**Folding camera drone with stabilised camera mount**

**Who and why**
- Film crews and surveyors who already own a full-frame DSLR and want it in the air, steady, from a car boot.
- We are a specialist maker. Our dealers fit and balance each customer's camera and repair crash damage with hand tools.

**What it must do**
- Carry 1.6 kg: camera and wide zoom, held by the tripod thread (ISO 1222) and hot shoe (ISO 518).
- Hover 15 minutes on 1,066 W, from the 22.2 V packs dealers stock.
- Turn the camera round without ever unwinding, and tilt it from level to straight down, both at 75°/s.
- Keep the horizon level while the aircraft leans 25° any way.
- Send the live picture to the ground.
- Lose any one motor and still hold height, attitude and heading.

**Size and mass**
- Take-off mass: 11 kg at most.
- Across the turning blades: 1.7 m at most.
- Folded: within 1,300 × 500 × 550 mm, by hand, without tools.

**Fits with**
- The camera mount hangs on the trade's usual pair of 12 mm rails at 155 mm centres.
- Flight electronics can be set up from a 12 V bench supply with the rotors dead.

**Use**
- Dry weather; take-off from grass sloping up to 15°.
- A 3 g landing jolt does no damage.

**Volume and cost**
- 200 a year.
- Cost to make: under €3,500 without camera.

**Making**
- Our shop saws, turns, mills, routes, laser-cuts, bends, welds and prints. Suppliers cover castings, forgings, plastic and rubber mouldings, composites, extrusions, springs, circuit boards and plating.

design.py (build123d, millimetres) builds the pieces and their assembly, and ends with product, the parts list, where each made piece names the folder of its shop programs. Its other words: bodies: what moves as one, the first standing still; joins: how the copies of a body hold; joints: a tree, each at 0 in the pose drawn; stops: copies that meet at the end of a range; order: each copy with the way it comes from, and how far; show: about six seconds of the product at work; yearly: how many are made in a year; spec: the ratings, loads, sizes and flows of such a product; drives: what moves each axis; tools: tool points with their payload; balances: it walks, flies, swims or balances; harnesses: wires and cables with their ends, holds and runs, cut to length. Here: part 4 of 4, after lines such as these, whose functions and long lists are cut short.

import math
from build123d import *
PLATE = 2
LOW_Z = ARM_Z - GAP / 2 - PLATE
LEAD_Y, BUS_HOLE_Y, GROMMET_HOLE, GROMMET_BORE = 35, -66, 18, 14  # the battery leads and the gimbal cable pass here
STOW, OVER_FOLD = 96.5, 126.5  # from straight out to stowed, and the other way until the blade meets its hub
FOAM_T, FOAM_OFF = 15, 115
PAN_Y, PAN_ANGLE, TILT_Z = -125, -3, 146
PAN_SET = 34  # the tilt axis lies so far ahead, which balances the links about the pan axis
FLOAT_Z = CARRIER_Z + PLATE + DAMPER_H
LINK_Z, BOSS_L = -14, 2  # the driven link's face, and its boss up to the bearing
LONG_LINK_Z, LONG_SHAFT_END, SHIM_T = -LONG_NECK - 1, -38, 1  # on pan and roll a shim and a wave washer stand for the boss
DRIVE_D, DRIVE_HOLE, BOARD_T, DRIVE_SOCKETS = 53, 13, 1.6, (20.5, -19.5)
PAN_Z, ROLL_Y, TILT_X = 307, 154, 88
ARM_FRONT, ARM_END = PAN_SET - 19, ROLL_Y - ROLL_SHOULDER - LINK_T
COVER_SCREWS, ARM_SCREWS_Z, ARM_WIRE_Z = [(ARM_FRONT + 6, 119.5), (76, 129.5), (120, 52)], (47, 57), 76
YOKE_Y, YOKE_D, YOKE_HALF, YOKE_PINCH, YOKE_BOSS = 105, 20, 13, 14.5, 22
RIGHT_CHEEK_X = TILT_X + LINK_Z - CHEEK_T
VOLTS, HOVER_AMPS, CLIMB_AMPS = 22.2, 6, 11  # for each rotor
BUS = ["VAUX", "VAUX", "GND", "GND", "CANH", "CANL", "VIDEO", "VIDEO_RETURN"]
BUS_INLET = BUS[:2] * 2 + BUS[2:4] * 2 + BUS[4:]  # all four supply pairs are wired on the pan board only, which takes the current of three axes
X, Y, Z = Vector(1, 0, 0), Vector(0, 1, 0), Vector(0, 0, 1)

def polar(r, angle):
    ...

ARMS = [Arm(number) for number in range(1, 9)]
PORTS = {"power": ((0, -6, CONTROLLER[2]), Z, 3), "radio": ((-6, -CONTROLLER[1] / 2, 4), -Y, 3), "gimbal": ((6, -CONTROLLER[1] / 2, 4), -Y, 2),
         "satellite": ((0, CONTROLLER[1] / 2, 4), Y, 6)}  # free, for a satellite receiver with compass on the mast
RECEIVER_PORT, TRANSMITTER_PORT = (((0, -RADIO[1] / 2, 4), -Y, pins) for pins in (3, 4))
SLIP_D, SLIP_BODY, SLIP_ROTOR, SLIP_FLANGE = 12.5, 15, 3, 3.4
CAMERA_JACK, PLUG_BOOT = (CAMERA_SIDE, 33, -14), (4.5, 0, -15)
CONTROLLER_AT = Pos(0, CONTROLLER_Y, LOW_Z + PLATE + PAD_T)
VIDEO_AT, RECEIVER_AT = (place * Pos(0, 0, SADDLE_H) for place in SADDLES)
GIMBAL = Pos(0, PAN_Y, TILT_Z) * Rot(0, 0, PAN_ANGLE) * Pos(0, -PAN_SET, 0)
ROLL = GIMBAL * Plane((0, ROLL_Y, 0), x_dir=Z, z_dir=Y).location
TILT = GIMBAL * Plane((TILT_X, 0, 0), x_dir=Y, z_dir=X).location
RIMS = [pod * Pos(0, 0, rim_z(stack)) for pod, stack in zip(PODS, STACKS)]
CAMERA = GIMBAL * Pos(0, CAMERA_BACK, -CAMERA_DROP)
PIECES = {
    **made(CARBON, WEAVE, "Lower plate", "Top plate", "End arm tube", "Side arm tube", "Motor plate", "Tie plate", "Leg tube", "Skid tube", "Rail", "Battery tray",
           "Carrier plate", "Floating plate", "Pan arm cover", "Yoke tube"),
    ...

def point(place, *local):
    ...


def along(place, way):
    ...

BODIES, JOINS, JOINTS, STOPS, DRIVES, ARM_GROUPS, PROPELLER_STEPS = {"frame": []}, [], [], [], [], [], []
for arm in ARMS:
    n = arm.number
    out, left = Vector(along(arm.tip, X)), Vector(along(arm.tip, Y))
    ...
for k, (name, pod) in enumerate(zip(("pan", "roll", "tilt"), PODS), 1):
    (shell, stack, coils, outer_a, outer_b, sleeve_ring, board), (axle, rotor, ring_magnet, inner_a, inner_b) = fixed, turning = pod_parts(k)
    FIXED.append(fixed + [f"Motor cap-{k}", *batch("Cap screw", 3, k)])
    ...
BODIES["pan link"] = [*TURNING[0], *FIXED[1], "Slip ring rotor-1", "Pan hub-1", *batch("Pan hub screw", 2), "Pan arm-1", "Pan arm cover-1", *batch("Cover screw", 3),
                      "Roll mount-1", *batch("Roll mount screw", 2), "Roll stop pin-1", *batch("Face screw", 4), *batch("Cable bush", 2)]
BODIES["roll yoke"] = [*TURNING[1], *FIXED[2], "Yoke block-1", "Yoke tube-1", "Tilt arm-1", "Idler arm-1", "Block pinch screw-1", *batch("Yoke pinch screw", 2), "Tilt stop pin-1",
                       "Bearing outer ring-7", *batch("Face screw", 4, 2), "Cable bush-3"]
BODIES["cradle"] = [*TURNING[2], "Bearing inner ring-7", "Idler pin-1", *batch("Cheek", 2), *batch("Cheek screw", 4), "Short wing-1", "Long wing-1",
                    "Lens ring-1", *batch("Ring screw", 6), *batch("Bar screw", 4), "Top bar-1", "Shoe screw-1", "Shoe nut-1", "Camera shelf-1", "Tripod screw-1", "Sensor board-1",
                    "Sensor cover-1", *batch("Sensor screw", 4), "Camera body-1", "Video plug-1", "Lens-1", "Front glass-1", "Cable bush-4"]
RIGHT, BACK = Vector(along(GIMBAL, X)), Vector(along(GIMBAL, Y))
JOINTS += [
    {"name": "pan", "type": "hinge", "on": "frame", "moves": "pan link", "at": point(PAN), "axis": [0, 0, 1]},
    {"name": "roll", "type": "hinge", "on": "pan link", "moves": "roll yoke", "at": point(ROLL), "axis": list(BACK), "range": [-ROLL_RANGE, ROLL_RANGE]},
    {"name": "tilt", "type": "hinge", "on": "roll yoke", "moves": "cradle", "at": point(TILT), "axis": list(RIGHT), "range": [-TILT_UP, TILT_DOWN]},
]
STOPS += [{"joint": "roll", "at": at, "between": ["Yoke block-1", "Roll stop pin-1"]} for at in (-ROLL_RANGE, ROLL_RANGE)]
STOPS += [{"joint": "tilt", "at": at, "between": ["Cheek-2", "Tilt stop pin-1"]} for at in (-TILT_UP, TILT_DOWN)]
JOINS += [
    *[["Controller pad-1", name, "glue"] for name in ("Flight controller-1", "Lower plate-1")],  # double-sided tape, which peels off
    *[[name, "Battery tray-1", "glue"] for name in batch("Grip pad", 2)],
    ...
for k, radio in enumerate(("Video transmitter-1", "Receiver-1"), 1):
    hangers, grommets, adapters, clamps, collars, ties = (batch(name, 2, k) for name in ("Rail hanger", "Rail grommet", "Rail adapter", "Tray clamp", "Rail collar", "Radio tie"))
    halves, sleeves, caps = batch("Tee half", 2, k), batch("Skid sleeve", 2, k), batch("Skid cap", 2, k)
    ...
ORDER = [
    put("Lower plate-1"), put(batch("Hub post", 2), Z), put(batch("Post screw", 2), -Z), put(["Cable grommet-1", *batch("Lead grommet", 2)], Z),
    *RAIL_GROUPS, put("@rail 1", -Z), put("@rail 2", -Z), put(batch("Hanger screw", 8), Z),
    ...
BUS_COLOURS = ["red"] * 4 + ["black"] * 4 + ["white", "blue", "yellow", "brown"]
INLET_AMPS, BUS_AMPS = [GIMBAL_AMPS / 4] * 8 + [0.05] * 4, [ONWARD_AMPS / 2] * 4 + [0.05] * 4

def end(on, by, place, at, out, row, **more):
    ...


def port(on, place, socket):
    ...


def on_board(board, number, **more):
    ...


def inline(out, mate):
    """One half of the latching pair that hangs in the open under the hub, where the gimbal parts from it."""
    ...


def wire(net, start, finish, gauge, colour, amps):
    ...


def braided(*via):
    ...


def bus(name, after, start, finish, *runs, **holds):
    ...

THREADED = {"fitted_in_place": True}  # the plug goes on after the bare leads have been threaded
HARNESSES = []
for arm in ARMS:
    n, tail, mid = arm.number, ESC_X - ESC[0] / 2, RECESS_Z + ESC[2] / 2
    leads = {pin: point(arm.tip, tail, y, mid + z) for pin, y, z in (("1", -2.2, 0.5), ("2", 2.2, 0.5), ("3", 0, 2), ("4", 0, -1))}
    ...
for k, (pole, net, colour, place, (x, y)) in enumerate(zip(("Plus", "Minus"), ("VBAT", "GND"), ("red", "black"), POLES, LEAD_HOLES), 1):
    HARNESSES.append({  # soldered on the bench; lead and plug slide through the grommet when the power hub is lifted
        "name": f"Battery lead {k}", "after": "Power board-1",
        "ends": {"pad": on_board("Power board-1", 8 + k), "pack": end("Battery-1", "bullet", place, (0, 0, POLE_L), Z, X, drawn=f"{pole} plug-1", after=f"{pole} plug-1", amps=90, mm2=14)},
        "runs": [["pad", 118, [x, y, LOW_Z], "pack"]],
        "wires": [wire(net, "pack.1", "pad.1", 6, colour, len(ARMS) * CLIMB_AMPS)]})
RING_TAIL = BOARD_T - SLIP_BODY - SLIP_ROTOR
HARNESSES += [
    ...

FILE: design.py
    {"name": "Gimbal and radio", "after": "Flight controller-1",
     "ends": {"board": on_board("Power board-1", 12), "controller": port("Flight controller-1", CONTROLLER_AT, PORTS["gimbal"]),
              "radio": port("Flight controller-1", CONTROLLER_AT, PORTS["radio"]), "receiver": port("Receiver-1", RECEIVER_AT, RECEIVER_PORT) | {"after": "Radio tie-3"},
              "video": port("Video transmitter-1", VIDEO_AT, TRANSMITTER_PORT) | {"after": "Radio tie-1"}, "gimbal": inline(X, "Gimbal lead.hub") | THREADED},
     "holds": {"above": {"at": [0, BUS_HOLE_Y + 4, LOW_Z + 13], "along": [0, -1, -1]}, "below": {"at": [0, BUS_HOLE_Y, LOW_Z - 12], "along": [0, 0, -1]},
               **{name: {"by": "tape", "on": "Lower plate-1", "at": [side * 62, 14, LOW_Z - 1.2], "along": [side, 1, 0]} for name, side in (("right", 1), ("left", -1))}},
     "runs": [["board", 45, "above"], ["controller", 35, "above"], ["radio", 35, "above"], ["above", 27, "below"], ["below", 52, "gimbal"],
              *[["below", 113, name, 115, [side * 88, 22, LOW_Z - 8], radio] for name, side, radio in (("right", 1, "video"), ("left", -1, "receiver"))]],
     "wires": [*[wire(net, source, f"gimbal.{k}", 28, colour, amps) for k, (net, source, colour, amps) in
                 enumerate(zip(BUS_INLET, [f"board.{pin}" for pin in range(1, 9)] + ["controller.1", "controller.2", "video.3", "video.4"], BUS_COLOURS, INLET_AMPS), 1)],
               wire("VTX", "board.9", "video.1", 28, "red", 0.15), wire("GND", "board.10", "video.2", 28, "black", 0.15),
               *[wire(net, f"radio.{k}", f"receiver.{k}", 28, colour, 0.1) for k, (net, colour) in enumerate((("+5V", "red"), ("GND", "black"), ("SBUS", "white")), 1)]]},
    {"name": "Gimbal lead", "after": "Flange screw-1",  # plugged into the pan board before the cap goes on
     "ends": {"pan": on_board("Drive board-1", 1), "hub": inline(-X, "Gimbal and radio.gimbal")},
     "holds": {"plate": {"by": "tape", "on": "Floating plate-1", "at": [-8, PAN_Y + 48, FLOAT_Z + PLATE + 1.7], "along": [-1, 1, 0]}},
     "runs": [["pan", 29, "plate", 62, "hub"]],
     "wires": [wire(net, f"hub.{k}", f"pan.{k}", 28, colour, amps) for k, (net, colour, amps) in enumerate(zip(BUS_INLET, BUS_COLOURS, INLET_AMPS), 1)]},
    bus("Slip ring", "Slip ring screw-1", on_board("Drive board-1", 2), end("Slip ring stator-1", "lead", RIMS[0], (-SLIP_D / 2, 0, BOARD_T + SLIP_FLANGE / 2), -X, Y, pitch=1),
        ["in", 8.4, "out"]),
    bus("Pan arm", "Shaft pinch screw-1",
        end("Slip ring rotor-1", "lead", RIMS[0], (0, 0, RING_TAIL), -Z, X, pins={str(k): point(RIMS[0], *polar(1.3, 45 * k), RING_TAIL) for k in range(1, 9)}),
        on_board("Drive board-2", 1, **THREADED),
        braided("in", 90, point(GIMBAL, 0, PAN_SET, 127), point(GIMBAL, 0, PAN_SET + 14, 119), "channel"),
        braided("channel", 46, "elbow", 130, point(GIMBAL, 0, ARM_END, ARM_WIRE_Z), point(ROLL, ARM_WIRE_Z, 0, 5), point(RIMS[1], 45, 0, 3), "out"),
        channel={"by": "tape", "on": "Pan arm-1", "at": point(GIMBAL, -1.5, PAN_SET + 36, 119.2), "along": list(BACK)},
        elbow={"by": "tape", "on": "Pan arm-1", "at": point(GIMBAL, -1.5, 108, 100.7), "along": along(GIMBAL, Vector(0, 0.7, -0.7))}),
    bus("Yoke", "Block pinch screw-1", on_board("Drive board-2", 2), on_board("Drive board-3", 1, **THREADED),
        braided("in", 235, point(RIMS[1], 0, 0, -4), point(ROLL, 0, 0, LONG_SHAFT_END), point(GIMBAL, 12, YOKE_Y, 0), point(GIMBAL, TILT_X, YOKE_Y, 0), point(TILT, YOKE_Y - 16, 0, 6), "arm"),
        braided("arm", 46, "out"), arm={"tie": "Tilt arm-1", "at": point(TILT, 55, 0, 2), "along": list(-BACK)}),

    bus("Cradle", "Set screw-4", on_board("Drive board-3", 2), on_board("Sensor board-1", 1, **THREADED),
        ["in", 85, point(RIMS[2], 0, 0, -4), point(TILT, 0, 0, LINK_Z), "cheek"], braided("cheek", 80, point(CAMERA, 58, -20, -42), "out"),
        cheek={"tie": "Cheek-1", "at": point(GIMBAL, RIGHT_CHEEK_X - 2, -13, -15), "along": along(GIMBAL, Vector(0, -0.6, -0.8))}),
    {"name": "Camera video", "after": "Tripod screw-1",
     "ends": {"camera": end("Camera body-1", "jack", CAMERA * Pos(CAMERA_JACK), PLUG_BOOT, -Z, Y, drawn="Video plug-1"), "board": on_board("Sensor board-1", 2)},
     "runs": [{"via": ["camera", 80, point(CAMERA, 58, 18, -50), "board"], "cover": "twisted"}],
     "wires": [wire(net, f"camera.{k}", f"board.{k}", 28, "black", 0.02) for k, net in enumerate(BUS[-2:], 1)]},
]


def each(joint, value):
    return {joint.format(arm.number): value for arm in ARMS}


product = {
    "name": "Folding octocopter with three-axis DSLR gimbal",
    "yearly": 200,
    "pieces": PIECES,
    "bodies": BODIES,
    "joins": JOINS,
    "joints": JOINTS,
    "stops": STOPS,
    "drives": DRIVES,
    "tools": [{"on": "Camera shelf-1", "at": point(GIMBAL), "payload_kg": 1.6}],
    "balances": True,
    "harnesses": HARNESSES,
    "order": ORDER,
    "show": [
        {"move": each("foam {}", FOAM_OFF), "seconds": 0.6},
        {"move": each("blade {}a", STOW) | each("blade {}b", STOW), "seconds": 1},
        {"move": each("rotor {}", 720) | {"pan": 70, "roll": 20, "tilt": 65}, "seconds": 1.5, "steady": True},
        {"move": each("rotor {}", 1620) | {"pan": -70, "roll": -20, "tilt": -20}, "seconds": 1.9, "steady": True},
        {"move": each("rotor {}", 2160) | {"pan": 0, "roll": 0, "tilt": 0}, "seconds": 1.1, "steady": True},
    ],
    "spec": {"grams": 8900, "volts": VOLTS, "watts": round(len(ARMS) * HOVER_AMPS * VOLTS), "run_hours": 0.25},
}
